**Kick-off: hand-cranked coffee grinder for the counter**

Small roasters, farm shops and large kitchens ask us for a hand grinder that stays on the counter and lasts for decades. We plan 1,500 a year. Factory cost should stay under €95, so that it can sell at about €290.

**Use**
- Holds at least 200 g of roasted beans. One hand must be able to top them up while the other keeps turning.
- Grounds collect in a removable container of at least 600 ml.
- The largest grains must be adjustable from 0.6 mm for filter to 1.5 mm for a press pot. The grinding gap is set in steps of 0.1 mm or less, and a setting must not wander.
- Grinding takes about 3.6 N m at the burrs. The hand should need no more than 30 N.
- On a jam people pull with 100 N. That must do no damage. A harder pull must not break a main part or drop metal into the coffee.
- The moving burr must come out for cleaning with the grinder still in place.

**Fit**
- At most 350 mm of counter width, handle included.
- Wall cupboards hang 500 mm above the counter; the handle must swing below them.
- At least 75 mm free under the handle for knuckles.
- At most 6.5 kg, for parcel post.
- Buyers accept two 6 mm screws into the counter, if it needs them.

**Surroundings**
Dry indoor use, coffee oils, wiping with a damp cloth. Parts that touch coffee must meet EC 1935/2004.

**Shop and suppliers**
We have a foundry with pattern shop, machining, paint and enamel. We buy in forgings, sheet metal work, plastic mouldings, turned parts, investment and die castings, joinery, heat treatment, laser cutting, springs and standard hardware.

**Design reasoning**

**Hand, counter and jam**

1. **Crank radius: 164 mm.** Friction raises the 3.6 N m at the burrs to an estimated 4.6 to 4.9 N m at the crank. A 30 N hand then needs 4.9 / 30 = 163 mm. With the shaft 267 mm above the counter and a grip of 12.7 mm radius, 75 mm for knuckles allows 179 mm. I stay near the short end, because the jam torque grows with the radius: 100 N × 0.164 m = 16.4 N m. The frame's four bearings have lined bushes, which run dry. They carry about 900 N in all, 5 mm from the axes, and at an assumed friction of 0.1 to 0.15 take 0.45 to 0.68 N m. Gear teeth, washers and neck take about 0.6 N m, which makes 4.65 to 4.88 N m in all. Bare iron without oil, at 0.3, would take 1.35 N m and need 34 N at the grip.

2. **Screwed down, not heavy.** At the top of its swing the grip is 431 mm up. A 30 N push tips with 12.9 N m about a foot edge 89 mm from the centre. A free-standing grinder would need 12.9 / (0.089 × 9.81) = 15 kg, and the limit is 6.5 kg. The base therefore has two lugs with 6.5 mm holes. At 100 N the two screws together hold about 430 N.

**Keeping the bowl open while the crank turns**

3. **Side crank and two bevel gears.** A crank directly on the spindle saves both gears. Without gear friction it needs little more than 3.6 / 30 = 120 mm of radius, which fits the width, but its arm sweeps over the bowl on every turn and blocks topping up. A level shaft puts the crank beside the bowl.

4. **One openwork frame for both shafts.** Separate brackets would let the gear centres shift with each joint. One ductile iron casting bridges the bowl and carries four bearings, bored in one jig. When the spring pin shears at its rating, the frame's inner limb carries an estimated 150 MPa. Grey iron costs somewhat less but breaks at 200 to 250, too close for a brittle metal. The open loop round the gears saves mass and the cost of a cast housing. A half dome covers the rear of the bowl; the front stays free.

5. **Equal gears, 12 teeth, module 3.** They are 40 mm across and run 1:1. Both start as the same investment casting, so one wax die serves two pieces. Their cast teeth have 0.6 mm of backlash. Run open, they could pinch a finger, so one sheet steel guard closes the frame's loop in front and another behind. Each stands 15.5 mm out from the frame, because the gears are wider than the frame's 15 mm. One tool serves both: the notch that clears the crank's bearing leaves a 4.5 mm slot on the other side, more than 11 mm from the teeth.

**Holding a cone in the middle of a ring**

6. **A bearing just above the burr.** One hard bean may push the cone sideways with 130 N (assumed). Held only by the frame, the 9.94 mm spindle overhangs about 150 mm and bends 130 × 150³ / (3 × 205,000 × 479) = 1.5 mm, as much as the whole gap range. So the ring burr carries a two-legged bridge with a PTFE-lined bush, 4 mm above the cone at the middle setting. Beside its hub, 11.5 mm stays open for beans.

7. **Cast burrs, machined at the exit.** Cutting 54 skewed teeth from bar costs too much. Both burrs are investment cast in 42CrMo4 and hardened. Casting scatter would spoil the fine settings, so the groove floors are cut 0.25 mm deep at the exit. With the tips touching, two grooves still leave about 0.5 mm, which suits filter coffee.

**A setting that stays put**

8. **The spindle hangs from a nut on top.** An adjuster under the cone would sit among the grounds. Here the beans push the cone down and keep the thread loaded, so no spring is needed. The cone tapers 0.5 mm in radius per mm of height, so 3 mm of travel gives a gap of 0 to 1.5 mm. The driven gear stays on its boss while the spindle slides through it on a key, and the mesh doesn't change.

9. **Six notches and a stiff finger.** One notch of the M10 × 1 nut moves the cone 0.17 mm and the gap 0.083 mm. Four notches would give 0.125 mm, too coarse. The finger is keyed to the spindle and clamped by the ball finial.

10. **A coarse stop.** With the nut backed off, the gear's key lands on a hard square washer that turns with the gear. The cone can't drop into the drawer.

**What gives way first**

11. **A 2.5 mm spring pin in the crank's gear.** Its rated double shear is 4.38 kN, so it lets go at no less than 4.38 kN × 4.97 mm = 21.8 N m, or 133 N at the grip. The broken ends stay tight in the gear's hub.

12. **Arm and shaft at 100 N.** The grip pulls 52 mm outside the ductile iron arm, which loads it most beside its eye: about 100 × 52 / 45.6 = 114 MPa, taken all as bending; common ductile irons yield at 220 MPa or more. The shaft's 7.92 mm square, taken as a round, sees about 310 MPa combined; its steel yields at 900 MPa.

**Bowl, drawer and cleaning**

13. **Bowl and base are separate iron castings.** The ring burr's flange is clamped between them, and only the bowl goes through the enamel furnace. The bowl holds about 630 ml, or 240 g at 0.38 g/ml. Walls are about 4 mm in the bowl and 4 to 5.3 mm in the base's sides.

14. **A beech drawer with a plywood bottom.** Inside it is 126 × 127 × 44 mm = 704 ml. It runs on two ledges, and two kickers 2 mm above it limit tipping.

15. **The cone comes off from below.** Its M6 lock nut is sunk in its underside. With the drawer out, a 10 mm socket reaches it, and the cone leaves through the 60 mm neck and the drawer opening.

**Making 1,500 a year**

- *Sand cast:* base, hopper, frame and crank. Patterns suit this number; faces and holes are machined.
- *Hopper with frame:* dowel holes are reamed through the hopper into the frame after enamelling, on a mandrel that lines up the bearings with the hopper's socket. The two stay a numbered pair.
- *Investment cast:* burrs, gears and catch. The teeth must open along the axis.
- *Turned:* spindle and crank shaft from tempered 42CrMo4 bar; adjusting nut, finial and knob from free-cutting steel; grip pin from S355; ferrule from brass.
- *Sheet:* cover and gear guards pressed in DC01; stop washer laser cut from spring steel; gear and nut washers from acetal.
- *Wood:* grip turned in beech; drawer boards sawn and grooved.
- *Bought:* M5 × 20 bolts, nuts, washers, M3 screws for rim and guards, keys, dowels, spring pin, five lined bushes, square crank nut, stainless cone nut and washer. A fourth rim screw fills a hole for a front lid, which this grinder doesn't have.

**Assembly**

1. Press the bush into the ring burr, seat the ring in the base and bolt the hopper down on it.
2. Screw on the cover. Press in the dowels. Press four bushes into the matching frame and set it on the dowels. Place stop washer and spindle gear, then bolt the frame.
3. Fit key, cone, washer and nut to the spindle and feed it up from below. Lift the gear, set its key and lower the gear.
4. Add nut washer and adjusting nut. The spindle must sink by its own weight.
5. Fit the crank's gear, acetal washer and shaft. Hold a crank home on the shaft's square, with a 0.15 mm feeler between its hub and the boss, then drill gear and shaft together and pin them. Grease the gears with food-grade grease and screw on both guards.
6. Fit catch and finial. Glue the ferrule to the grip. Rivet the pin into the arm and, with the grip on it, over its washer. Fit the arm with its square nut.
7. Glue the drawer round its bottom, with the knob already bolted on. All five bushes run dry.

**Check against the brief**

| Target | Verdict |
|---|---|
| 200 g of beans | Met: about 240 g to the rim |
| Top up while turning | Met: front half open |
| 600 ml container | Met: 704 ml |
| Grains 0.6 to 1.5 mm | To be tested: estimated 0.45 to 1.9 mm |
| Steps of 0.1 mm | Met: 0.083 mm |
| Setting holds | To be tested; finger clamped |
| 30 N at the grip | To be tested: estimated 28 to 30 N without oil, with no reserve |
| 100 N on a jam | Spring pin, arm and crank shaft hold by the sums above; gears, keys, spindle, burrs and frame to be tested |
| Harder pull | To be tested; the pin's rating is a minimum |
| Cone out in place | Met |
| 350 mm width | Met: 315 mm |
| Swing below 500 mm | Met: 444 mm |
| 75 mm for knuckles | Met: 90 mm |
| 6.5 kg | Met: 5.8 kg |
| EC 1935/2004 | To be tested, paint and burrs included |
| Lasts for decades | Not shown: an endurance run must measure wear of burrs, gears and lined bushes |
| Coffee oils, damp cloth | To be tested: blackened steel can rust where it stays damp |
| €95 | Not costed; the shared gear casting, cast teeth and open frame serve it, while the guards, lined bushes and ductile iron frame add to the cost |

**Weak spots**
- A hard bean can still move the cone by about 0.1 mm, play included, so the finest settings may touch. Grinding at the 0.6 mm filter setting must show before release whether the burrs rub; if they do, the neck needs a closer bush or the spindle a larger diameter.
- A replacement frame or hopper needs its dowel holes reamed again.

To the buyer: the force at the grip, estimated at up to 30 N without oil, has no reserve under your limit. It must be measured before release.

design.py (build123d, millimetres) builds the pieces and their assembly, and ends with product, the parts list, where each made piece names the folder of its shop programs. Its other words: bodies: what moves as one, the first standing still; joins: how the copies of a body hold; joints: a tree, each at 0 in the pose drawn; after: joints that move first; holds_by: the pair that keeps a setting, or hand, or load; flexible: thin and springy; stops: copies that meet at the end of a range; couples: gears, screws, belts and cables; followers: pushed along until they touch; order: each copy with the way it comes from, and how far; show: about six seconds of the product at work; stands: false if it is held, hung or bolted down; mounted: what a wall, door or bench holds; set: formed after fitting; comes_out: pulls right out; yearly: how many are made in a year; spec: the ratings, loads, sizes and flows of such a product; aside: pushed off its place meanwhile; tolerances: datums, sizes and fits that matter, by piece. Part 1 of 2:

FILE: design.py
"""Cast iron counter coffee mill: a side crank turns a cone burr through two bevel gears."""
from math import acos, asin, atan, cos, degrees, pi, radians, sin, sqrt, tan

from build123d import *


DRAFT = 1.5  # on the feet and ears of the sand castings
STOCK = 2  # on the faces of the iron castings that are machined
BORE, SHAFT_D = 10, 9.94  # lined bushes and reamed gears; the play comes off the shafts
BOLT_D, BOLT_HOLE, BOLT_L = 5, 5.5, 20
SEAT_D, SPOT = 13, 1.5  # spot faces for bolts and nuts on the drafted ears
STUD_D, SCREW_D, SCREW_L = 6, 3, 5
PIN_D, PIN_L, PIN_WALL = 2.5, 20, 0.5  # ISO 8752, in the crank's gear, clear of the coffee: the weakest link, which a jam shears at 22 N m
KEY_W, KEY_L, KEY_SUNK, KEYWAY_W, KEYWAY_DEPTH = 3, 16, 1.8, 3.1, 1.4  # DIN 6885 A, tight in the spindle and sliding in gear and cone
M5_WASHER, M6_WASHER = (5.3, 10, 1), (6.4, 12, 1.6)  # ISO 7089: bore, outside, thickness
GEAR_WASHER = (10.2, 24, 2.5)  # takes the thrust of the crank's gear
NUT_WASHER = (10.2, 16, 1)  # takes the beans' thrust and runs dry, inside the notches of the adjusting nut

# Base
BASE_W, BASE_H, BASE_TOP = 150, 69, 5
ROOM_W, OPENING_H = 142, 57
LEDGE_W, LEDGE_H = 7, 4  # the drawer runs on two ledges over an open floor, and under two kickers that keep it from tipping into the burrs
FOOT_IN, FOOT_OUT, FOOT_END, FOOT_T = 73, 88, 89, 3.5
LUG_TIP, LUG_X, LUG_PAD_D, LUG_PAD_H, LUG_HOLE = 108, 95, 18, 6, 6.5  # for two 6 mm counter screws
NECK_D, NECK_TOP, NECK_BORE = 87, 83.5, 60
RECESS_D, RECESS_Z = 81, 80  # seat of the ring burr
BOLT_CIRCLE = 72

# Burrs as cast, in rows of height, radius of the tips, radius of the roots and width of the groove's floor; at the exit, tips and floors have stock
TOOTH_SKEW, TOOTH_LAND = 7, 0.5
RING_Z, RING_D, RING_FLANGE_D, RING_FLANGE_T, SPIGOT_D, SPIGOT_H = 61.5, 55, 80.8, 4, 47.8, 3
RING_SEAT = RECESS_Z - RING_Z
RING_H = RING_SEAT + RING_FLANGE_T + SPIGOT_H
RING_TEETH, RING_ROWS = 24, [(0, 23.6, 23.7, 4), (2.5, 22.6, 23.3, 3.6), (9, 20.1, 22.2, 1.2), (RING_H, 17.5, 20.5, 1.2)]
CONE_Z, CONE_H, CONE_HUB_D = 60, 29, 17
CONE_TEETH, CONE_ROWS = 30, [(0, 24.4, 24.3, 3), (3, 22.9, 22.3, 2.7), (9, 19.8, 17.8, 0.6), (22, 9.5, 8.9, 0.4)]
FLUTES, FLUTE_ROWS = 6, [(7, 18.5, 8), (16, 16, 8), (26, 11, 8)]
EXIT_R, GROUND_H = 24, 11  # the fine teeth are ground sharp and true, on two tapers that meet at the exit
RING_SLOPE, CONE_SLOPE = 0.4, 0.5
RING_TAPER, CONE_TAPER = ([(EXIT_R, 0), (EXIT_R - slope * GROUND_H, GROUND_H)] for slope in (RING_SLOPE, CONE_SLOPE))
EXIT_DEPTH, EXIT_H = 0.25, 4.5  # the grooves' floors are cut from the same datum as the tips, up to where the cast grooves are 0.6 deep
RING_CUTTER, RING_SPAN, RING_PHASE = 1.587, 3, 90 / RING_TEETH  # milled in the ring; each leg of the bridge fills one groove
GASH_W, GASH_SLOPE = 3, 60  # ground in the cone with a square-edged wheel, whose side sharpens the cutting face
GASH_TURN = -degrees(asin((TOOTH_SKEW + GASH_W / 2) / (EXIT_R - CONE_SLOPE * EXIT_H / 2)))
CONE_BORE, CONE_SEAT_D, CONE_SINK = 8.5, 8.47, 9.1  # the cone is keyed on the spindle's end, against a shoulder
POCKET_D, POCKET_H = 18, 10  # its nut is sunk in its underside; with the drawer out, it comes off for cleaning
CONE_KEY_Z = (POCKET_H + CONE_H) / 2
BUSH_D, BUSH_L = 12, 10  # the neck bearing, which holds the cone in the middle of the ring; four more line the frame
BRIDGE_Z, BRIDGE_R, BRIDGE_W, BRIDGE_HUB_D = 31.5, 18, 6, 16  # carries it on the ring, in the hopper's throat

# Hopper and cover
HOPPER_Z, HOPPER_H = RECESS_Z + RING_FLANGE_T, 97
FLANGE_D, FLANGE_T = 85, 6
SOCKET_D, SOCKET_H, SOCKET_LEAD = 48, 3.5, 0.6  # centres the hopper on the ring burr
RIM_D, RIM_T, RIM_Z = 152, 4, HOPPER_Z + HOPPER_H
FLANGE_PROFILE = [(FLANGE_D / 2, 0), (FLANGE_D / 2, FLANGE_T, 1.2), (23.2, FLANGE_T, 6)]
BOWL_OUTSIDE = [(25, 28, 12), (61, 48.5, 70), (68.5, HOPPER_H - RIM_T, 1.5)]
BOWL_INSIDE = [(19.5, -STOCK), (19.5, 15, 30), (21.2, 30.4, 16), (57.4, 51, 66), (65.5, HOPPER_H + STOCK)]
EAR_IN, EAR_OUT, EAR_HALF, EAR_T = 69, 91, 26, 6
EAR_BOLTS = [(x, y) for x in (-80.5, 80.5) for y in (-18, 18)]
DOWELS = [(x, 0) for x, _ in EAR_BOLTS[::2]]  # reamed from below through ear and foot together, after enamelling, on a mandrel that lines the spindle's bearings up with the hopper's socket
DOWEL_D, DOWEL_L, DOWEL_IN, DOWEL_HOLE = 4, 12, 5, 6.5  # ISO 2338; its length and its hole's depth in the frame
RIM_SCREW_R, PIVOT_ANGLE = 72.3, 203  # the pivot screw holds nothing: it takes a front lid, which this mill is without
COVER_ANGLES = (35, 90, 145)  # screws in the back of the rim
DOME_R, COVER_T, COVER_BEND, COVER_FRONT, COVER_HOLE, COVER_SCREW_HOLE = 73.5, 0.91, 3, 9, 13, 3.4

# Frame, from the underside of its feet; outlines in corners of x, z and radius
WEB_T, WEB_DRAFT, WEB_EDGE, PAD_T = 15, 5, 1.8, 8
ARCH_R, ARCH_W, ARCH_Z = 75, 10, -31.5
AXIS_H, MOUNT = 86, 29  # the crank shaft's height; from the gears' apex to their backs
BOSS_D, SPINDLE_BOSS_D = 22, 21
GEAR_TRIM = 1  # the crank's gear is faced so much shorter, for its washer
SEAT_H, FRAME_H = AXIS_H - MOUNT, 132.5
INNER_BOSS, OUTER_BOSS = (MOUNT - GEAR_TRIM + GEAR_WASHER[2], 45.5), (78.5, 99.5)
BUSH_SUNK, TOP_BUSH_SUNK = 0.5, 4.5  # below the bosses' faces; the top bush stays clear of the spindle's thread
FRAME_OUTLINE = [(-25, 30), (-26, 48), (-44, 72, 42), (-39.5, 120, 31), (-9.5, 125.5, 5), (-8, 131), (8, 131), (9.5, 125.5, 5), (42, 121.5, 25),
                 (42, 90), (41, 67, 5), (84, 67, 5), (84, 84), (98, 84), (90, 56, 14), (54, 19)]
LOOP_WINDOW = [(-32, 115, 26), (-32, 55, 27), (31.5, 55, 22), (31.5, 115, 15)]
BRACE_WINDOW = [(38, 59.5, 6), (31, 49.5, 6), (56, 35, 7), (79, 59.5, 4)]
AXIS_Z, NUT_Z = RIM_Z + AXIS_H, RIM_Z + FRAME_H + NUT_WASHER[2]

# Mitre gears, which run between two sheet guards, in food-grade grease
MODULE, TEETH, PRESSURE_ANGLE, BACKLASH, FACE_W = 3, 12, 25, 0.6, 11
HUB_D, HUB_L, HUB_PIN_Z = 23, 6.5, 4
PITCH_R = MODULE * TEETH / 2
TIP_R = PITCH_R + MODULE * sqrt(0.5)
TIP_Z = MOUNT - 2 * PITCH_R + TIP_R
TOE = 1 - FACE_W / (PITCH_R * sqrt(2))
DISH = 12  # from the apex to the gear's front

# Gear guards, alike in front of the frame's loop and behind it; heights from the underside of the frame's feet
GUARD_Z, GUARD_W, GUARD_L, GUARD_H, GUARD_CORNER, GUARD_BEND = 84.5, 65, 60, 15.5, 10, 5
GUARD_EAR_X, GUARD_EAR_W, GUARD_SPAN = 16, 8, 70
GUARD_SCREWS = [(x, GUARD_Z + z) for x in (-GUARD_EAR_X, GUARD_EAR_X) for z in (-GUARD_SPAN / 2, GUARD_SPAN / 2)]

# Spindle and adjuster
PITCH, LIFT = 1, 1.5  # M10 x 1; the spindle's travel each way from a medium grind, which sets the tips 0 to 1.5 apart, for grains of 0.45 to 1.9 at most
SHOULDER_Z, STUD_L, STUD_FLAT, THREAD_L = 330.5, 12, 2.2, 20
SHOULDER = SHOULDER_Z - CONE_Z
STOP_BORE, STOP_W, STOP_CORNER, STOP_T = 10.2, 14, 3.5, 1.52  # a hard square washer on the lower boss, which takes the beans' thrust at the coarse stop
STOP_POCKET_W, STOP_POCKET_H = STOP_W + 0.5, STOP_T + 0.3  # in the gear's back; turns the washer with the key
GEAR_KEY_Z = AXIS_Z - MOUNT + STOP_T + LIFT + KEY_L / 2 - CONE_Z  # with the nut backed right off, this key lands on that washer and keeps the cone out of the drawer
KEY_SEATS = [(SHAFT_D / 2 - KEY_SUNK, GEAR_KEY_Z), (CONE_SEAT_D / 2 - KEY_SUNK, CONE_KEY_Z)]
NUT_D, NUT_T, NOTCHES, NOTCH_W, NOTCH_R, NOTCH_CORNER = 27, 5, 6, 5.6, 8.5, 0.8
COLLAR_D, COLLAR_T, COLLAR_HOLE, COLLAR_FLAT = 15, 3, 6.2, STUD_FLAT + 0.1
FINGER_R, FINGER_T, FINGER_W, FINGER_L, FINGER_KNEE = NOTCH_R + 0.5, 2.5, 4.5, 14.8, 9
CATCH_LIFT = 6  # with the finial backed off so far, the finger lifts clear of the nut at every setting
NUT_BACK = SHOULDER_Z + CATCH_LIFT - FINGER_L - NUT_Z - NUT_T  # past the coarsest setting the nut leaves its washer, and runs up to the lifted finger
BALL_D, BALL_Z, BALL_NECK_D, BALL_NECK_L = 15.5, 9.5, 10, 1.6
FINIAL_D, FINIAL_T = 16, 2
FINIAL_TAP, FINIAL_DRILL = 12, 14  # screws onto the spindle and clamps the catch

# Crank and grip
CRANK_R, CRANK_BOW, CRANK_HUB_D, CRANK_HUB_T, EYE_D, EYE_T = 164, 46, 22, 11, 17, 7
SQUARE, SHAFT_SQUARE, SQUARE_NUT_W, SQUARE_NUT_T = 8, 7.92, 10, 5
END_PLAY = 0.15  # pushed inward, the crank's hub meets the outer boss while the teeth still have backlash
CRANK_X = OUTER_BOSS[1] + END_PLAY + CRANK_HUB_T / 2
JOURNAL_L = OUTER_BOSS[1] + END_PLAY - DISH
SQUARE_L, CRANK_SHAFT_L = CRANK_HUB_T - 2, JOURNAL_L + CRANK_HUB_T + SQUARE_NUT_T + 1
GRIP_L, GRIP_BORE, GRIP_RECESS_D, GRIP_RECESS, GRIP_PLAY = 96, 9.5, 12.5, 2.5, 1
TENON_D, TENON_L, FERRULE_BORE, FERRULE_L, WAIST_D = 14.9, 24.5, 15, 14, 16.6
GRIP_PIN_D, GRIP_PIN_L = 9, GRIP_L + GRIP_PLAY - GRIP_RECESS
EYE_HOLE, EYE_SINK, RIVET_D, TAIL_D, TAIL_HEAD = 8, 10, 8.03, 6, (8.5, 1.8)  # the pin's riveted ends

# Drawer
DRAWER_W, DRAWER_H, DRAWER_L = ROOM_W - 4, OPENING_H - LEDGE_H - 2, 147
END_T, SIDE_T, BOTTOM_T, REBATE = 10, 6, 3, 5
GROOVE_Z, GROOVE_W, GROOVE_DEPTH = 4, 3.175, 3
SIDE_L = DRAWER_L - 2 * (END_T - REBATE)
BOTTOM_W, BOTTOM_L = DRAWER_W - 2 * (SIDE_T - GROOVE_DEPTH) - 0.6, DRAWER_L - 2 * (END_T - GROOVE_DEPTH) - 0.6
DRAWER_Y = ROOM_W / 2 - DRAWER_L
KNOB_Z, KNOB_L = 25, 22
KNOB_TAP, KNOB_DRILL = 11, 13  # bolted from inside

SPINDLE_POSE, SHAFT_POSE, CRANK_POSE = 30, 45, 14
ON_FLOOR = (Align.CENTER, Align.CENTER, Align.MIN)


def polar(r, angle):
    return r * cos(radians(angle)), r * sin(radians(angle))


FLANGE_BOLTS = [polar(BOLT_CIRCLE / 2, 45 + 90 * i) for i in range(4)]
COVER_SCREWS = [polar(RIM_SCREW_R, a) for a in COVER_ANGLES]
PIVOT_SCREW = polar(RIM_SCREW_R, PIVOT_ANGLE)


def outline(corners, mode=Mode.ADD):
    """Adds a face to the open sketch, through corners (x, y) or (x, y, radius)."""
    with BuildLine() as line:
        FilletPolyline([c[:2] for c in corners], radius=[c[2] if c[2:] else 0 for c in corners], close=True)
    make_face(line.edges(), mode)


def both_sides(corners):
    return corners + [(-x, *rest) for x, *rest in reversed(corners)]


def turned(corners):
    """A solid of revolution about Z, through corners (r, z) or (r, z, radius)."""
    with BuildPart() as part:
        with BuildSketch(Plane.XZ):
            outline(corners)
        revolve(axis=Axis.Z)
    return part.part


def drafted(sketch, plane, height, angle):
    """A sketch extruded from a plane, with all its sides leaning in by the angle."""
    with BuildPart() as part:
        extrude(plane * sketch.sketch, height, dir=plane.z_dir)
        draft([f for f in part.faces() if abs(f.normal_at().dot(plane.z_dir)) < 0.5], plane, angle)
    return part.part


def cross_hole(z):
    with Locations(Location((0, 0, z), (0, 90, 0))):
        Cylinder(PIN_D / 2, 2 * HUB_D, mode=Mode.SUBTRACT)


def keyway(bore):
    """The section of a hub's keyway, toward +X."""
    with BuildSketch() as section:
        Rectangle(bore / 2 + KEYWAY_DEPTH, KEYWAY_W, align=(Align.MIN, Align.CENTER))
    return section.face()


def base_body():
    """The outside of the base."""
    side = [(FOOT_OUT, -FOOT_END, 2), (FOOT_OUT, -24, 22), (LUG_TIP, -10, 17), (LUG_TIP, 10, 17), (FOOT_OUT, 24, 22), (FOOT_OUT, FOOT_END, 2)]
    with BuildSketch() as foot:
        outline(both_sides(side))
    with BuildSketch() as step:
        offset(foot.sketch, -2.8, kind=Kind.INTERSECTION)
    with BuildPart() as body:
        add(drafted(foot, Plane.XY, FOOT_T, DRAFT))
        fillet(body.edges().group_by(Axis.Z)[-1], 1.2)
        add(drafted(step, Plane.XY.offset(FOOT_T), 1.5, 35))
        with BuildSketch(Plane.XY.offset(FOOT_T + 1.5)):
            RectangleRounded(2 * FOOT_OUT - 14, 2 * FOOT_END - 11, 4.5)
        extrude(amount=3.5, taper=45)
        with BuildSketch():
            Rectangle(2 * FOOT_IN, 3 * FOOT_END)
        extrude(amount=10, taper=-DRAFT, mode=Mode.SUBTRACT)
        with BuildSketch():
            RectangleRounded(BASE_W + 2.6, BASE_W + 2.6, 2.6)
        extrude(amount=BASE_H, taper=1.1)
        fillet(body.edges().group_by(Axis.Z)[-1], 1)
        with Locations((LUG_X, 0), (-LUG_X, 0)):
            Cone(LUG_PAD_D / 2 + 0.5, LUG_PAD_D / 2, LUG_PAD_H, align=ON_FLOOR)
        r = NECK_D / 2
        add(turned([(0, BASE_H), (r + 5, BASE_H), (r + 4.5, BASE_H + 1.5, 1), (r + 0.3, BASE_H + 2.5, 3), (r, NECK_TOP, 1), (0, NECK_TOP)]))
    return body.part


def base_room(beyond=1):
    """The cored room: open underneath between the ledges, at the front and through the neck."""
    with BuildPart() as room:
        with Locations((0, 0, OPENING_H - 10)):
            Box(ROOM_W - 2 * LEDGE_W, ROOM_W, BASE_H - BASE_TOP - OPENING_H + 10, align=ON_FLOOR)
        fillet(room.edges().group_by(Axis.Z)[-1], 3)
        with BuildSketch(Plane.XZ.offset(-ROOM_W / 2)):
            half = [(ROOM_W / 2 - LEDGE_W, -beyond), (ROOM_W / 2 - LEDGE_W, LEDGE_H), (ROOM_W / 2, LEDGE_H, 2), (ROOM_W / 2, OPENING_H, 2)]
            outline(both_sides(half))
        extrude(amount=ROOM_W / 2 + FOOT_END, dir=(0, -1, 0))
        with BuildSketch(Plane.XY.offset(-beyond)), Locations((0, ROOM_W / 2)):
            RectangleRounded(ROOM_W, 2 * BASE_W, 2, align=(Align.CENTER, Align.MAX))
        extrude(amount=2 * BASE_H, mode=Mode.INTERSECT)
        Cylinder(NECK_BORE / 2, NECK_TOP + beyond, align=ON_FLOOR)
    return room.part


def make_base():
    with BuildPart() as base:
        add(base_body())
        add(base_room(), mode=Mode.SUBTRACT)
        with Locations((0, 0, RECESS_Z)):
            Cylinder(RECESS_D / 2, NECK_TOP, align=ON_FLOOR, mode=Mode.SUBTRACT)
        with Locations(FLANGE_BOLTS):
            Hole(BOLT_D / 2)
        with Locations((LUG_X, 0), (-LUG_X, 0)):
            Hole(LUG_HOLE / 2)
    return base.part


def toothed(count, rows, hand):
    """A body with saw teeth. Their cutting faces stand upright and pass the axis at TOOTH_SKEW, which sweeps the grounds outward."""
    with BuildPart() as body:
        for z, tip, root, *floor in rows:
            tooth = [(r, degrees(land / r - asin(TOOTH_SKEW / r))) for r, land in [(root, -w) for w in floor] + [(root, 0), (tip, 0), (tip, TOOTH_LAND)]]
            with BuildSketch(Plane.XY.offset(z)):
                outline([polar(r, hand * (a + 360 * i / count)) for i in range(count) for r, a in tooth][::hand])
        loft(ruled=True)
    return body.part


RING_PROFILE = [(0, 0), (RING_D / 2, 0), (RING_D / 2, RING_SEAT, 1.1), (RING_FLANGE_D / 2, RING_SEAT), (RING_FLANGE_D / 2, RING_H - SPIGOT_H),
                (SPIGOT_D / 2, RING_H - SPIGOT_H, 0.5), (SPIGOT_D / 2, RING_H - 0.5), (SPIGOT_D / 2 - 0.5, RING_H), (0, RING_H)]
BRIDGE_PROFILE = [(0, BRIDGE_Z), (11.5, BRIDGE_Z, 3), (BRIDGE_R, 16), (22, 16), (22, RING_H), (BRIDGE_R, RING_H, 0.6), (BRIDGE_R, BRIDGE_Z + 2, 4),
                  (BRIDGE_HUB_D / 2 + 0.5, BRIDGE_Z + BUSH_L), (0, BRIDGE_Z + BUSH_L)]


def bridge():
    """A hub on two legs, which clear the cone's flutes."""
    with BuildPart() as part:
        with BuildSketch() as plan:
            Rectangle(RING_D, BRIDGE_W)
            Circle(BRIDGE_HUB_D / 2)
            fillet([v for v in plan.vertices() if abs(v.X) < BRIDGE_R and abs(v.Y) > 1], 1.5)
        extrude(amount=2 * BRIDGE_Z)
        add(turned(BRIDGE_PROFILE), mode=Mode.INTERSECT)
    return part.part


def ring_body(profile):
    with BuildPart() as ring:
        add(turned(profile))
        add(toothed(RING_TEETH, RING_ROWS, -1), rotation=(0, 0, RING_PHASE), mode=Mode.SUBTRACT)
        add(bridge())
        with BuildSketch():
            with PolarLocations(BOLT_CIRCLE / 2 + 5, 4, 45):  # the hopper's bolts key the flange
                SlotCenterToCenter(10, BOLT_D + 1)
        extrude(amount=2 * RING_H, mode=Mode.SUBTRACT)
    return ring.part


def ring_cutter(z, across):
    """The end mill's centre in the ring's first groove, from the cutting face (across = 0) to the back of the floor (1)."""
    r = EXIT_R + EXIT_DEPTH - RING_SLOPE * z - RING_CUTTER / 2
    edge = sqrt(EXIT_DEPTH * (RING_CUTTER - EXIT_DEPTH))
    return polar(r, RING_PHASE + degrees(asin(TOOTH_SKEW / r) + (edge + across * RING_SPAN) / r))


def ring_groove():
    with BuildPart() as groove:
        for z in (-1, EXIT_H):
            with BuildSketch(Plane.XY.offset(z)):
                with BuildLine(mode=Mode.PRIVATE) as arc:
                    ThreePointArc([ring_cutter(z, across) for across in (0, 0.5, 1)])
                SlotArc(arc.edge(), RING_CUTTER)
        loft()
    return groove.part


def make_ring_burr():
    groove = ring_groove()
    with BuildPart() as ring:
        add(ring_body(RING_PROFILE))
        add(turned([(0, 0), *RING_TAPER, (0, GROUND_H)]), mode=Mode.SUBTRACT)
        with PolarLocations(0, RING_TEETH):
            add(groove, mode=Mode.SUBTRACT)
        with Locations((0, 0, BRIDGE_Z + BUSH_L)):
            CounterSinkHole(BUSH_D / 2, BUSH_D / 2 + 0.4, BUSH_L, 90)
    return ring.part


def cone_body():
    with BuildPart() as cone:
        add(toothed(CONE_TEETH, CONE_ROWS, 1))
        add(toothed(FLUTES, FLUTE_ROWS, 1))
        Cylinder(CONE_HUB_D / 2, CONE_H, align=ON_FLOOR)
    return cone.part


def gash_floor(z):
    """From the cone's axis to the ground floor of a groove."""
    return EXIT_R - EXIT_DEPTH - z / tan(radians(GASH_SLOPE))


def cone_gash():
    with BuildPart() as gash:
        with BuildSketch(Plane.XZ):
            outline([(gash_floor(-1), -1), (gash_floor(-1), GROUND_H), (gash_floor(EXIT_H), GROUND_H), (gash_floor(EXIT_H), EXIT_H)])
        extrude(amount=GASH_W / 2, both=True)
    return gash.part

def make_cone_burr():
    gash = cone_gash()
    with BuildPart() as cone:
        add(cone_body())
        add(turned([(RING_D, 0), (RING_D, GROUND_H), *CONE_TAPER[::-1]]), mode=Mode.SUBTRACT)
        with PolarLocations(0, CONE_TEETH, GASH_TURN):
            add(gash, mode=Mode.SUBTRACT)
        Cylinder(POCKET_D / 2, POCKET_H, align=ON_FLOOR, mode=Mode.SUBTRACT)
        with Locations((0, 0, CONE_H)):
            CounterSinkHole(CONE_BORE / 2, CONE_SINK / 2, CONE_H, 90)
        extrude(keyway(CONE_BORE), CONE_H, mode=Mode.SUBTRACT)
    return cone.part

def ears(inner, low, high):
    """The hopper's ears and the frame's feet, from low to high at their bolts; both faces have draft from y = 0."""
    rise = tan(radians(DRAFT)) * EAR_BOLTS[-1][1]
    with BuildPart() as pads:
        with BuildSketch():
            outline([(inner, 0, 20), (EAR_IN + 4.5, -EAR_HALF, 7), (EAR_OUT - 2.5, -EAR_HALF - 0.5, 8.5), (EAR_OUT + 1, 0, 110),
                     (EAR_OUT - 2.5, EAR_HALF + 0.5, 8.5), (EAR_IN + 4.5, EAR_HALF, 7)])
            mirror(about=Plane.YZ)
        extrude(amount=2 * HOPPER_H, both=True)
        with BuildSketch(Plane.YZ):
            y = 2 * EAR_BOLTS[-1][1]
            outline([(0, low - rise), (y, low + rise), (y, high - rise), (0, high + rise), (-y, high - rise), (-y, low + rise)])
        extrude(amount=2 * EAR_OUT, both=True, mode=Mode.INTERSECT)
    return pads.part


def hopper_body():
    """The outside of the hopper."""
    with BuildPart() as body:
        add(ears(EAR_IN - 8, HOPPER_H - EAR_T - SPOT, HOPPER_H + 1))
        split(bisect_by=Plane.XY.offset(HOPPER_H), keep=Keep.BOTTOM)
        add(turned([(0, 0), *FLANGE_PROFILE, *BOWL_OUTSIDE, (RIM_D / 2, HOPPER_H - RIM_T + 0.3, 2), (RIM_D / 2, HOPPER_H), (0, HOPPER_H)]))
        fillet([e for e in body.edges(Select.NEW) if e.center().Z < HOPPER_H - EAR_T - SPOT], 2)
    return body.part


def make_hopper():
    with BuildPart() as hopper:
        add(hopper_body())
        add(turned([(0, -STOCK), *BOWL_INSIDE, (0, HOPPER_H + STOCK)]), mode=Mode.SUBTRACT)
        r = SOCKET_D / 2
        add(turned([(0, 0), (r + SOCKET_LEAD, 0), (r, SOCKET_LEAD), (r, SOCKET_H), (0, SOCKET_H)]), mode=Mode.SUBTRACT)
        with Locations(FLANGE_BOLTS):
            Hole(BOLT_HOLE / 2, FLANGE_T + 1)
        with Locations(Plane.XY.offset(HOPPER_H - EAR_T).rotated((180, 0, 0))), Locations(EAR_BOLTS):
            Hole(BOLT_HOLE / 2, EAR_T + 1)
            Cylinder(SEAT_D / 2, 2 * SPOT, align=ON_FLOOR, mode=Mode.SUBTRACT)
        with Locations((0, 0, HOPPER_H)), Locations(*COVER_SCREWS, PIVOT_SCREW):
            Hole(SCREW_D / 2, RIM_T + 1)
        with Locations((0, 0, HOPPER_H)), Locations(DOWELS):
            Hole(DOWEL_D / 2, DOWEL_L)
    return hopper.part


def dome(under, reach):
    """All that lies below the cover's top face (under = 0) or its underside (under = COVER_T)."""
    r, z = DOME_R - under, COVER_T - under
    with BuildPart() as part:
        with BuildSketch(Plane.XZ) as section:
            with Locations((0, ARCH_Z)):
                Circle(r)
            with Locations((0, z)):
                Rectangle(2 * reach, 2 * DOME_R, align=(Align.CENTER, Align.MAX))
            fillet([v for v in section.vertices() if abs(v.Y - z) < 0.01 and abs(v.X) < DOME_R], COVER_BEND + under)
            with Locations((0, -10)):
                Rectangle(reach, DOME_R, align=Align.MIN, mode=Mode.INTERSECT)
        revolve(axis=Axis.Z)
    return part.part


def make_cover():
    with BuildPart() as cover:
        add(dome(0, RIM_D / 2))
        add(dome(COVER_T, RIM_D), mode=Mode.SUBTRACT)
        with BuildSketch():
            x, y = ARCH_R - 10, EAR_HALF + 2  # trimmed round the frame's feet
            half = [(x, -COVER_FRONT), (x, y, 3), (RIM_D, y), (RIM_D, RIM_D)]
            outline(both_sides(half))
            Circle(COVER_HOLE / 2, mode=Mode.SUBTRACT)
            with Locations(COVER_SCREWS):
                Circle(COVER_SCREW_HOLE / 2, mode=Mode.SUBTRACT)
        extrude(amount=DOME_R, mode=Mode.INTERSECT)
    return cover.part


def boss(d, start, end):
    """A bearing boss along Z, with draft on its ends."""
    return turned([(0, start - 0.4), (d / 2, start, 0.8), (d / 2, end, 0.8), (0, end + 0.4)])


CRANK_AXIS = Plane.YZ.shift_origin((0, 0, AXIS_H))


def frame_casting():
    with BuildSketch() as web:
        with Locations((0, ARCH_Z)):
            Circle(ARCH_R + ARCH_W)
        outline(FRAME_OUTLINE)
        fillet([v for v in web.vertices() if abs(v.distance_to((0, ARCH_Z)) - ARCH_R - ARCH_W) < 0.01 and v.Y > 0], 5)
        with Locations((0, ARCH_Z)):
            Circle(ARCH_R, mode=Mode.SUBTRACT)
        split(bisect_by=Plane.ZX.offset(-STOCK))
        outline(LOOP_WINDOW, Mode.SUBTRACT)
        outline(BRACE_WINDOW, Mode.SUBTRACT)
    with BuildPart() as frame:
        add(drafted(web, Plane.XZ, BOSS_D / 2, WEB_DRAFT))
        with BuildSketch() as plan:  # the web swells round the spindle
            Rectangle(4 * ARCH_R, WEB_T)
            Circle(SPINDLE_BOSS_D / 2)
            fillet([v for v in plan.vertices() if abs(v.X) < BOSS_D and abs(v.Y) > 1], 8)
        extrude(amount=2 * ARCH_R, both=True, mode=Mode.INTERSECT)
        front = [e for f in frame.faces() if f.normal_at().Y < -0.7 for e in f.edges()]
        fillet([e for e in front if front.count(e) == 1 and 0 < e.center().Z < FRAME_H - 7], WEB_EDGE)
        mirror(about=Plane.XZ)
        add(ears(EAR_IN, -STOCK, PAD_T + SPOT))
        for top in (SEAT_H, FRAME_H):
            add(boss(SPINDLE_BOSS_D, top - 11, top + STOCK))
        for start, end in ((INNER_BOSS[0] - STOCK, INNER_BOSS[1]), (OUTER_BOSS[0], OUTER_BOSS[1] + STOCK)):
            add(CRANK_AXIS * boss(BOSS_D, start, end))
            fillet(frame.edges(Select.NEW), 1.5)
    return frame.part


def make_frame():
    with BuildPart() as frame:
        add(frame_casting())
        split(bisect_by=Plane.XY)
        with Locations((0, 0, SEAT_H), (0, 0, FRAME_H), CRANK_AXIS.offset(OUTER_BOSS[1]), CRANK_AXIS.offset(INNER_BOSS[0] - 2 * STOCK)):
            Cylinder(BOSS_D / 2 + 0.5, 2 * STOCK, align=ON_FLOOR, mode=Mode.SUBTRACT)
        with Locations((0, 0, FRAME_H)):
            Hole(BUSH_D / 2)
        with Locations(DOWELS):
            add(turned([(0, 0), (DOWEL_D / 2, 0), (DOWEL_D / 2, DOWEL_HOLE), (0, DOWEL_HOLE + 0.3 * DOWEL_D)]), mode=Mode.SUBTRACT)
        with Locations(CRANK_AXIS):
            Cylinder(BUSH_D / 2, OUTER_BOSS[1], align=ON_FLOOR, mode=Mode.SUBTRACT)
        with Locations((0, 0, PAD_T)), Locations(EAR_BOLTS):
            Hole(BOLT_HOLE / 2, PAD_T + 1)
            Cylinder(SEAT_D / 2, 2 * SPOT, align=ON_FLOOR, mode=Mode.SUBTRACT)
        with Locations([Plane((x, 0, z), z_dir=(0, -1, 0)) for x, z in GUARD_SCREWS]):
            Cylinder(SCREW_D / 2, 2 * WEB_T, mode=Mode.SUBTRACT)
    return frame.part


def guard_shell(under):
    """The guard's outside (under = 0) or its hollow (under = COVER_T), out from the frame's face."""
    with BuildPart() as part:
        with BuildSketch(), Locations((0, GUARD_Z)):
            RectangleRounded(GUARD_W - 2 * under, GUARD_L - 2 * under, GUARD_CORNER - under)
        extrude(amount=GUARD_H - under)
        fillet(part.edges().group_by(Axis.Z)[-1], GUARD_BEND - under)
    return part.part


def make_guard():
    with BuildPart() as guard:
        with BuildSketch(), Locations((GUARD_EAR_X, GUARD_Z), (-GUARD_EAR_X, GUARD_Z)):
            SlotCenterToCenter(GUARD_SPAN, GUARD_EAR_W, rotation=90)
        extrude(amount=COVER_T)
        add(guard_shell(0))
        add(guard_shell(COVER_T), mode=Mode.SUBTRACT)
        with Locations((0, AXIS_H)):  # clears the crank's boss; notched on both sides, so that one tool serves both guards
            Box(2 * GUARD_W, BOSS_D - 2, BOSS_D + 2 - WEB_T, mode=Mode.SUBTRACT)
        with Locations((0, GUARD_Z - GUARD_L / 2)):  # clears the spindle's lower boss
            Box(SPINDLE_BOSS_D + 2, 6, SPINDLE_BOSS_D + 2 - WEB_T, mode=Mode.SUBTRACT)
        with Locations(GUARD_SCREWS):
            Hole(COVER_SCREW_HOLE / 2)
    return guard.part


def gear_body():
    """A 45 degree bevel gear with spherical involute teeth, its back on z = 0 and its apex at MOUNT."""
    pitch, cone_l = pi / 4, PITCH_R * sqrt(2)
    base = asin(sin(pitch) * cos(radians(PRESSURE_ANGLE)))
    root, tip = pitch - atan(1.25 * MODULE / cone_l), pitch + atan(1.1 * MODULE / cone_l)

    def involute(cone):
        return acos(cos(cone) / cos(base)) / sin(base) - acos(tan(base) / tan(cone)) if cone > base else 0

    def flank(depth, tooth, side):
        half = pi / 2 / TEETH - BACKLASH / 4 / PITCH_R + involute(pitch)
        return [polar(depth * tan(cone), 360 * tooth / TEETH + side * degrees(half - involute(cone))) for cone in (root, base, pitch, tip)]

    with BuildPart() as gear:
        for depth in (MOUNT - HUB_L + 1, DISH / 2):
            with BuildSketch(Plane.XY.offset(MOUNT - depth)):
                with BuildLine():
                    for i in range(TEETH):
                        right, left = flank(depth, i, -1), flank(depth, i, 1)
                        Polyline(flank(depth, i - 1, 1)[1::-1], right[:2])
                        ThreePointArc(right[1:])
                        Line(right[3], left[3])
                        ThreePointArc(left[1:])
                make_face()
        loft(ruled=True)
        toe_r, toe_z = TIP_R * TOE, MOUNT - (MOUNT - TIP_Z) * TOE
        add(turned([(0, HUB_L), (TIP_R - TIP_Z + HUB_L, HUB_L), (TIP_R, TIP_Z), (toe_r, toe_z), (toe_r - toe_z + MOUNT - DISH, MOUNT - DISH), (0, MOUNT - DISH)]),
            mode=Mode.INTERSECT)
        Cylinder(HUB_D / 2, HUB_L, align=ON_FLOOR)
        fillet(gear.edges().filter_by(GeomType.CIRCLE).filter_by(lambda e: abs(e.radius - HUB_D / 2) < 0.01).sort_by(Axis.Z)[-1], 0.8)
    return gear.part


def make_bevel_gear():
    with BuildPart() as gear:
        add(gear_body())
        split(bisect_by=Plane.XY.offset(GEAR_TRIM))
        Hole(BORE / 2)
        cross_hole(HUB_PIN_Z)
    return gear.part


def make_spindle_gear():
    with BuildPart() as gear:
        add(gear_body())
        Hole(BORE / 2)
        extrude(keyway(BORE), MOUNT, mode=Mode.SUBTRACT)
        with BuildSketch():
            RectangleRounded(STOP_POCKET_W, STOP_POCKET_W, STOP_CORNER)
        extrude(amount=STOP_POCKET_H, mode=Mode.SUBTRACT)
    return gear.part


def make_stop_washer():
    with BuildPart() as washer:
        with BuildSketch():
            RectangleRounded(STOP_W, STOP_W, STOP_CORNER)
        extrude(amount=STOP_T)
        Hole(STOP_BORE / 2)
    return washer.part


def shaft_profile(shoulder, length):
    """A journal from z = 0 to the shoulder, and an M6 stud beyond it."""
    r, stud = SHAFT_D / 2, STUD_D / 2
    return [(0, 0), (r - 0.5, 0), (r, 0.5), (r, shoulder - 0.6), (r - 0.6, shoulder), (stud, shoulder), (stud, length - 0.7), (stud - 0.7, length), (0, length)]


CONE_END = [(0, 0), (STUD_D / 2 - 0.7, 0), (STUD_D / 2, 0.7), (STUD_D / 2, POCKET_H + 0.5), (CONE_SEAT_D / 2 - 0.4, POCKET_H + 0.5),
            (CONE_SEAT_D / 2, POCKET_H + 0.9), (CONE_SEAT_D / 2, CONE_H), (SHAFT_D / 2, CONE_H)]
SPINDLE_PROFILE = CONE_END + shaft_profile(SHOULDER, SHOULDER + STUD_L)[3:]
CRANK_SHAFT_PROFILE = shaft_profile(JOURNAL_L + SQUARE_L, CRANK_SHAFT_L)


def make_spindle():
    with BuildPart() as spindle:
        add(turned(SPINDLE_PROFILE))
        with BuildSketch(*[Plane.YZ.offset(x).shift_origin((x, 0, z)) for x, z in KEY_SEATS]):
            SlotOverall(KEY_L, KEY_W, rotation=90)
        extrude(amount=KEY_W, mode=Mode.SUBTRACT)
        with Locations((STUD_FLAT, 0, SHOULDER)):  # keys the catch
            Box(STUD_D, STUD_D, STUD_L, align=(Align.MIN, Align.CENTER, Align.MIN), mode=Mode.SUBTRACT)
    return spindle.part


def make_crank_shaft():
    with BuildPart() as shaft:
        add(turned(CRANK_SHAFT_PROFILE))
        with BuildSketch(Plane.XY.offset(JOURNAL_L)):
            Circle(BORE)
            Rectangle(SHAFT_SQUARE, SHAFT_SQUARE, mode=Mode.SUBTRACT)
        extrude(amount=SQUARE_L, mode=Mode.SUBTRACT)
        cross_hole(MOUNT - HUB_PIN_Z - DISH)
    return shaft.part


NUT_PROFILE = [(0, 0), (NUT_D / 2, 0, 1.5), (NUT_D / 2, NUT_T, 1.5), (0, NUT_T)]


def make_adjusting_nut():
    with BuildPart() as nut:
        add(turned(NUT_PROFILE))
        Hole(BORE / 2)
        with BuildSketch():
            with PolarLocations(NOTCH_R + NOTCH_W / 2, NOTCHES):
                RectangleRounded(NOTCH_W, NOTCH_W, NOTCH_CORNER)
        extrude(amount=NUT_T, mode=Mode.SUBTRACT)
    return nut.part


def catch_body():
    """A collar with a stiff finger, which stands in a notch of the nut."""
    r, inner, outer = COLLAR_D / 2, FINGER_R, FINGER_R + FINGER_T
    with BuildPart() as catch:
        add(turned([(0, 0), (r, 0, 1.4), (r, COLLAR_T, 1.4), (0, COLLAR_T)]))
        with BuildSketch(Plane.XZ):
            outline([(r - 3, 0), (r - 1.2, 0, 1), (inner, -FINGER_KNEE, 4), (inner, -FINGER_L, 0.5), (outer, -FINGER_L, 0.5), (outer, 0.5 - FINGER_KNEE, 6),
                     (r + 0.6, COLLAR_T - 0.3, 2), (r - 3, COLLAR_T - 0.3)])
        extrude(amount=FINGER_W / 2, both=True)
    return catch.part


def catch_hole():
    """Slides on the spindle's stud, and is keyed by its flat."""
    with BuildSketch() as hole:
        Circle(COLLAR_HOLE / 2)
        split(bisect_by=Plane.YZ.offset(COLLAR_FLAT), keep=Keep.BOTTOM)
        fillet(hole.vertices().group_by(Axis.X)[-1], 1)
    return hole.face()


def make_catch():
    with BuildPart() as catch:
        add(catch_body())
        extrude(catch_hole(), 2 * COLLAR_T, both=True, mode=Mode.SUBTRACT)
    return catch.part


BALL_R = BALL_D / 2
FINIAL_PROFILE = [(0, 0), (FINIAL_D / 2, 0, 0.5), (FINIAL_D / 2, FINIAL_T, 1), (BALL_NECK_D / 2, FINIAL_T), (BALL_NECK_D / 2, FINIAL_T + BALL_NECK_L),
                  (BALL_R, BALL_Z - 3.4, BALL_R - 0.05), (BALL_R, BALL_Z + BALL_R, BALL_R - 0.05), (0, BALL_Z + BALL_R)]


def tapped(d, depth, drill_d, drill_depth):
    """A blind thread up from z = 0, with its drilled hole."""
    return turned([(0, 0), (d / 2, 0), (d / 2, depth), (drill_d / 2, depth), (drill_d / 2, drill_depth), (0, drill_depth + 0.3 * drill_d)])


def make_finial():
    with BuildPart() as finial:
        add(turned(FINIAL_PROFILE))
        add(tapped(STUD_D, FINIAL_TAP, 5, FINIAL_DRILL), mode=Mode.SUBTRACT)
    return finial.part


def crank_body(stock=0):
    """The bowed arm between its hub and its eye, with stock on their faces."""
    with BuildPart() as crank:
        with BuildLine() as path:
            SagittaArc((0, 0), (CRANK_R, 0), CRANK_BOW)
        for at, width, thickness in ((0, 15, 8.5), (0.5, 13, 7.5), (1, 11, 6.5)):
            with BuildSketch(Plane(path.line @ at, x_dir=(path.line % at).cross(Vector(0, 0, 1)), z_dir=path.line % at)):
                Ellipse(width / 2, thickness / 2)
        sweep(path=path.line, multisection=True)
        for x, d, t in ((0, CRANK_HUB_D, CRANK_HUB_T), (CRANK_R, EYE_D, EYE_T)):
            h = t / 2 + stock
            r = d / 2 + 0.2 - h * tan(radians(8))
            with Locations((x, 0)):
                add(turned([(0, -h), (r, -h), (d / 2 + 0.2, 0, 2 * t), (r, h), (0, h)]))
    return crank.part


def make_crank():
    with BuildPart() as crank:
        add(crank_body())
        with BuildSketch():
            Rectangle(SQUARE, SQUARE, rotation=CRANK_POSE - SHAFT_POSE)
        extrude(amount=CRANK_HUB_T, both=True, mode=Mode.SUBTRACT)
        with Locations(Location((CRANK_R, 0, -EYE_T / 2), (180, 0, 0))):
            CounterSinkHole(EYE_HOLE / 2, EYE_SINK / 2, EYE_T, 90)
    return crank.part


GRIP_PROFILE = [(0, 0), (TENON_D / 2 - 0.7, 0), (TENON_D / 2, 0.7), (TENON_D / 2, TENON_L), (WAIST_D / 2, TENON_L), (7.2, 36, 60), (14.8, 72, 90), (9.5, GRIP_L, 5), (0, GRIP_L)]
FERRULE_PROFILE = [(0, 0), (11, 0, 1.5), (11, 3, 1.2), (8.8, 6.5, 9), (WAIST_D / 2, FERRULE_L), (0, FERRULE_L)]
KNOB_PROFILE = [(0, 0), (11.5, 0), (11.5, 2, 1), (10.3, 3), (10, 8, 1.5), (6, 9.5, 2.2), (6, 14.5, 2.2), (12, 16, 2), (12, KNOB_L - 1, 2), (8.5, KNOB_L - 1), (8, KNOB_L), (0, KNOB_L)]


def make_grip():
    with BuildPart() as grip:
        add(turned(GRIP_PROFILE))
        with Locations((0, 0, GRIP_L)):
            CounterBoreHole(GRIP_BORE / 2, GRIP_RECESS_D / 2, GRIP_RECESS)
    return grip.part


def make_ferrule():
    with BuildPart() as ferrule:
        add(turned(FERRULE_PROFILE))
        Hole(FERRULE_BORE / 2)
    return ferrule.part


def make_grip_pin():
    """Riveted into the crank's eye at one end, and over the washer at the other."""
    r, sink, (head_d, head_t), washer = RIVET_D / 2, (EYE_SINK - RIVET_D) / 2, TAIL_HEAD, GRIP_PIN_L + M6_WASHER[2]
    with BuildPart() as pin:
        add(turned([(0, -EYE_T), (r + sink, -EYE_T), (r, sink - EYE_T), (r, 0), (GRIP_PIN_D / 2, 0), (GRIP_PIN_D / 2, GRIP_PIN_L), (TAIL_D / 2, GRIP_PIN_L),
                    (TAIL_D / 2, washer), (head_d / 2, washer), (head_d / 2, washer + head_t, 1.4), (0, washer + head_t)]))
    return pin.part

def board(length, thickness):
    """A drawer board lying on its outer face, with the groove for the bottom."""
    with BuildPart() as part:
        Box(length, DRAWER_H, thickness, align=(Align.CENTER, Align.MIN, Align.MIN))
        with Locations((0, GROOVE_Z, thickness)):
            Box(length, GROOVE_W, 2 * GROOVE_DEPTH, align=(Align.CENTER, Align.MIN, Align.CENTER), mode=Mode.SUBTRACT)
    return part.part


def make_drawer_side():
    return board(SIDE_L, SIDE_T)


def make_drawer_back():
    with BuildPart() as back:
        add(board(DRAWER_W, END_T))
        with Locations((DRAWER_W / 2, 0, END_T), (-DRAWER_W / 2, 0, END_T)):
            Box(2 * SIDE_T, 2 * DRAWER_H, 2 * REBATE, mode=Mode.SUBTRACT)
    return back.part


def make_drawer_front():
    with BuildPart() as front:
        add(make_drawer_back())
        with Locations((0, KNOB_Z)):
            Hole(BOLT_HOLE / 2)
    return front.part


def make_drawer_bottom():
    with BuildPart() as bottom:
        Box(BOTTOM_W, BOTTOM_L, BOTTOM_T, align=ON_FLOOR)
    return bottom.part


def make_knob():
    with BuildPart() as knob:
        add(turned(KNOB_PROFILE))
        add(tapped(BOLT_D, KNOB_TAP, 4.2, KNOB_DRILL), mode=Mode.SUBTRACT)
    return knob.part


def hexagon(flats, height, both):
    """A bolt's head or a nut."""
    r = flats / 2
    with BuildPart() as part:
        with BuildSketch():
            RegularPolygon(r, 6, major_radius=False)
        extrude(amount=height)
        add(turned([(0, 0), (r if both else r + 0.2, 0), (1.2 * r, 0.5), (1.2 * r, height - 0.5), (r, height), (0, height)]), mode=Mode.INTERSECT)
    return part.part


def make_bolt():
    with BuildPart() as bolt:
        add(hexagon(8, 3.5, False))
        add(turned([(0, 0), (0, -BOLT_L), (BOLT_D / 2 - 0.6, -BOLT_L), (BOLT_D / 2, 0.6 - BOLT_L), (BOLT_D / 2, 0)]))
    return bolt.part


def make_nut():
    with BuildPart() as nut:
        add(hexagon(8, 4.7, True))
        Hole(BOLT_D / 2)
    return nut.part


def make_lock_nut():
    with BuildPart() as nut:
        add(hexagon(10, 5.2, True))
        add(turned([(0, 5.2), (4.7, 5.2), (4.7, 7, 0.7), (0, 7)]))
        Hole(STUD_D / 2)
    return nut.part

def make_square_nut():
    with BuildPart() as nut:
        Box(SQUARE_NUT_W, SQUARE_NUT_W, SQUARE_NUT_T, align=ON_FLOOR)
        add(turned([(0, 0), (7.5, 0), (7.5, SQUARE_NUT_T - 1.2), (SQUARE_NUT_W / 2, SQUARE_NUT_T), (0, SQUARE_NUT_T)]), mode=Mode.INTERSECT)
        Hole(STUD_D / 2)
    return nut.part


def make_rim_screw():
    with BuildPart() as screw:
        add(turned([(0, -SCREW_L), (SCREW_D / 2, -SCREW_L), (SCREW_D / 2, 0), (2.8, 0), (2.8, 2.4, 1.3), (0, 2.4)]))
        with Locations((0, 0, 2.4)), PolarLocations(0, 2, angular_range=180):
            Box(3, 0.7, 3, mode=Mode.SUBTRACT)
    return screw.part


def make_washer(bore, d, thickness):
    with BuildPart() as washer:
        Cylinder(d / 2, thickness, align=ON_FLOOR)
        Hole(bore / 2)
    return washer.part


def make_gear_washer():
    return make_washer(*GEAR_WASHER)


def make_nut_washer():
    return make_washer(*NUT_WASHER)


def make_spring_pin():
    """Along X about its middle, with its slit in the line of the load."""
    r, end = PIN_D / 2, PIN_L / 2
    with BuildPart() as pin:
        add(Rot(0, 90, 0) * turned([(r - PIN_WALL, -end), (r - 0.2, -end), (r, 0.6 - end), (r, end - 0.6), (r - 0.2, end), (r - PIN_WALL, end)]))
        Box(PIN_L, PIN_D, 0.3, align=(Align.CENTER, Align.MIN, Align.CENTER), mode=Mode.SUBTRACT)
    return pin.part


def make_key():
    with BuildPart() as key:
        with BuildSketch():
            SlotOverall(KEY_L, KEY_W)
        extrude(amount=KEY_W)
        chamfer([e for f in key.faces().filter_by(Axis.Z) for e in f.edges()], 0.2)
    return key.part


def make_dowel():
    with BuildPart() as dowel:
        Cylinder(DOWEL_D / 2, DOWEL_L, align=ON_FLOOR)
        chamfer(dowel.edges().filter_by(GeomType.CIRCLE), 0.4)
    return dowel.part


def make_bush():
    with BuildPart() as bush:
        Cylinder(BUSH_D / 2, BUSH_L, align=ON_FLOOR)
        chamfer(bush.edges().filter_by(GeomType.CIRCLE), 0.6, 0.6 * tan(radians(20)), reference=bush.faces().filter_by(GeomType.CYLINDER)[0])
        Hole(BORE / 2)
        chamfer(bush.edges(Select.LAST).filter_by(GeomType.CIRCLE), 0.2)
        Box(0.2, BUSH_D, 3 * BUSH_L, align=(Align.CENTER, Align.MAX, Align.CENTER), mode=Mode.SUBTRACT)  # its joint
    return bush.part


def on_spindle(z):
    return Location((0, 0, z), (0, 0, SPINDLE_POSE))


def on_crank_shaft(x, pose, way=1):
    return Plane((x, 0, AXIS_Z), x_dir=(0, -sin(radians(pose)), -cos(radians(pose))), z_dir=(way, 0, 0)).location


BUSH_PLACES = [Location((0, 0, RIM_Z + top - BUSH_L), (0, 0, 90)) for top in (SEAT_H - BUSH_SUNK, FRAME_H - TOP_BUSH_SUNK)]
BUSH_PLACES += [on_crank_shaft(x, -90) for x in (INNER_BOSS[0] + BUSH_SUNK, OUTER_BOSS[1] - BUSH_SUNK - BUSH_L)]
GUARD_PLACES = [Rot(0, 0, a) * Location((0, -WEB_T / 2, RIM_Z), (90, 0, 0)) for a in (0, 180)]
CRANK_PLACE = on_crank_shaft(CRANK_X, CRANK_POSE)
EYE_PLACE = CRANK_PLACE * Pos(CRANK_R, 0, EYE_T / 2)
DRAWER_PLACE = Pos(0, DRAWER_Y + DRAWER_L / 2, LEDGE_H)
KNOB_PLACE = Location((0, DRAWER_Y, LEDGE_H + KNOB_Z), (90, 0, 0))

if __name__ == "__main__":
    side, key, dowel, washer = make_drawer_side(), make_key(), make_dowel(), make_washer(*M6_WASHER)
    bolt, nut, screw = make_bolt(), make_nut(), make_rim_screw()
    bush, guard = make_bush(), make_guard()
    assembly = Compound(children=[
        Location() * make_base(),  # Base-1
        Pos(0, 0, RING_Z) * make_ring_burr(),  # Ring burr-1
        Pos(0, 0, RING_Z + BRIDGE_Z) * bush,  # Neck bush-1
        Pos(0, 0, HOPPER_Z) * make_hopper(),  # Hopper-1
        *[Pos(x, y, HOPPER_Z + FLANGE_T) * bolt for x, y in FLANGE_BOLTS],  # Hopper bolt
        Pos(0, 0, RIM_Z) * make_cover(),  # Cover-1
        *[Pos(x, y, RIM_Z + COVER_T) * screw for x, y in COVER_SCREWS],  # Rim screw
        Pos(*PIVOT_SCREW, RIM_Z) * screw,  # Rim screw-4
        Pos(0, 0, RIM_Z) * make_frame(),  # Frame-1
        *[place * bush for place in BUSH_PLACES],  # Frame bush
        *[Pos(x, y, RIM_Z + PAD_T) * bolt for x, y in EAR_BOLTS],  # Frame bolt
        *[Location((x, y, RIM_Z - EAR_T), (180, 0, 0)) * nut for x, y in EAR_BOLTS],  # Frame nut
        *[Pos(x, y, RIM_Z + DOWEL_IN - DOWEL_L) * dowel for x, y in DOWELS],  # Dowel
        on_spindle(CONE_Z) * make_spindle(),  # Spindle-1
        on_spindle(CONE_Z) * make_cone_burr(),  # Cone burr-1
        *[on_spindle(CONE_Z + z) * Location((x, 0, 0), (0, 90, 0)) * key for x, z in KEY_SEATS],  # Key
        on_spindle(CONE_Z + POCKET_H - M6_WASHER[2]) * washer,  # Cone washer-1
        on_spindle(CONE_Z + POCKET_H - M6_WASHER[2]) * Rot(180, 0, 0) * make_lock_nut(),  # Cone nut-1
        on_spindle(AXIS_Z - MOUNT) * make_spindle_gear(),  # Spindle gear-1
        on_spindle(AXIS_Z - MOUNT) * make_stop_washer(),  # Stop washer-1
        Pos(0, 0, RIM_Z + FRAME_H) * make_nut_washer(),  # Nut washer-1
        on_spindle(NUT_Z) * make_adjusting_nut(),  # Adjusting nut-1
        on_spindle(SHOULDER_Z) * make_catch(),  # Catch-1
        on_spindle(SHOULDER_Z + COLLAR_T) * make_finial(),  # Finial-1
        on_crank_shaft(DISH, SHAFT_POSE) * make_crank_shaft(),  # Crank shaft-1
        on_crank_shaft(MOUNT, SHAFT_POSE, -1) * make_bevel_gear(),  # Bevel gear-1
        on_crank_shaft(MOUNT - HUB_PIN_Z, SHAFT_POSE) * make_spring_pin(),  # Gear pin-1
        on_crank_shaft(MOUNT - GEAR_TRIM, SHAFT_POSE) * make_gear_washer(),  # Gear washer-1
        *[place * guard for place in GUARD_PLACES],  # Guard
        *[place * Pos(x, z, COVER_T) * screw for place in GUARD_PLACES for x, z in GUARD_SCREWS],  # Guard screw
        CRANK_PLACE * make_crank(),  # Crank-1
        on_crank_shaft(CRANK_X + CRANK_HUB_T / 2, CRANK_POSE) * make_square_nut(),  # Crank nut-1
        EYE_PLACE * make_grip_pin(),  # Grip pin-1
        EYE_PLACE * Pos(0, 0, GRIP_PIN_L) * washer,  # Grip washer-1
        EYE_PLACE * Pos(0, 0, GRIP_PLAY - 0.2) * make_grip(),  # Grip-1
        EYE_PLACE * Pos(0, 0, GRIP_PLAY - 0.2 + TENON_L - FERRULE_L) * make_ferrule(),  # Ferrule-1
        DRAWER_PLACE * Rot(0, 0, 180) * Location((0, DRAWER_L / 2), (90, 0, 0)) * make_drawer_front(),  # Drawer front-1
        DRAWER_PLACE * Location((0, DRAWER_L / 2), (90, 0, 0)) * make_drawer_back(),  # Drawer back-1
        *[DRAWER_PLACE * Rot(0, 0, a) * Location((0, DRAWER_W / 2), (90, 0, 0)) * side for a in (90, -90)],  # Drawer side
        DRAWER_PLACE * Pos(0, 0, GROOVE_Z) * make_drawer_bottom(),  # Drawer bottom-1
        KNOB_PLACE * make_knob(),  # Knob-1
        KNOB_PLACE * Pos(0, 0, -END_T - M5_WASHER[2]) * make_washer(*M5_WASHER),  # Knob washer-1
        KNOB_PLACE * Location((0, 0, -END_T - M5_WASHER[2]), (180, 0, 0)) * bolt,  # Knob bolt-1
    ])

IRON, BLACK = {"material": "cast iron", "finish": "#26272a paint"}, "blackened steel"
TURNED = {"material": "free-cutting steel 11SMnPb30", "finish": BLACK}
CAST_STEEL = {"material": "alloy steel 42CrMo4", "finish": BLACK}
SHAFT = {"material": "alloy steel 42CrMo4", "finish": BLACK}  # bright bar bought quenched and tempered, 900 MPa yield
ACETAL = {"material": "acetal (POM)", "finish": "black plastic"}
BOLT = {"bought": "ISO4017 M5x20", "finish": BLACK}
BUSH = {"bought": "wrapped composite bush 10 x 12 x 10", "material": "mild steel strip with sintered bronze and PTFE lining",
        "finish": "tin-plated steel", "grams": 2.6}  # the lead-free grade for food; it runs dry


def thread(male, d, pitch, start, end):
    return {"male": male, "d": d, "pitch": pitch, "from": [0, 0, start], "to": [0, 0, end]}


product = {
    "name": "Cast iron counter coffee mill",
    "yearly": 1500,
    "pieces": {
        "Base": {"folder": "base", **IRON},
        "Hopper": {"folder": "hopper", **IRON, "inside": "#d2d3cc paint"},  # fired enamel, in the bowl only
        "Frame": {"folder": "frame", **IRON, "material": "ductile iron"},
        "Cover": {"folder": "cover", **IRON, "material": "steel DC01"},
        "Guard": {"folder": "guard", **IRON, "material": "steel DC01"},
        "Crank": {"folder": "crank", **IRON, "material": "ductile iron"},
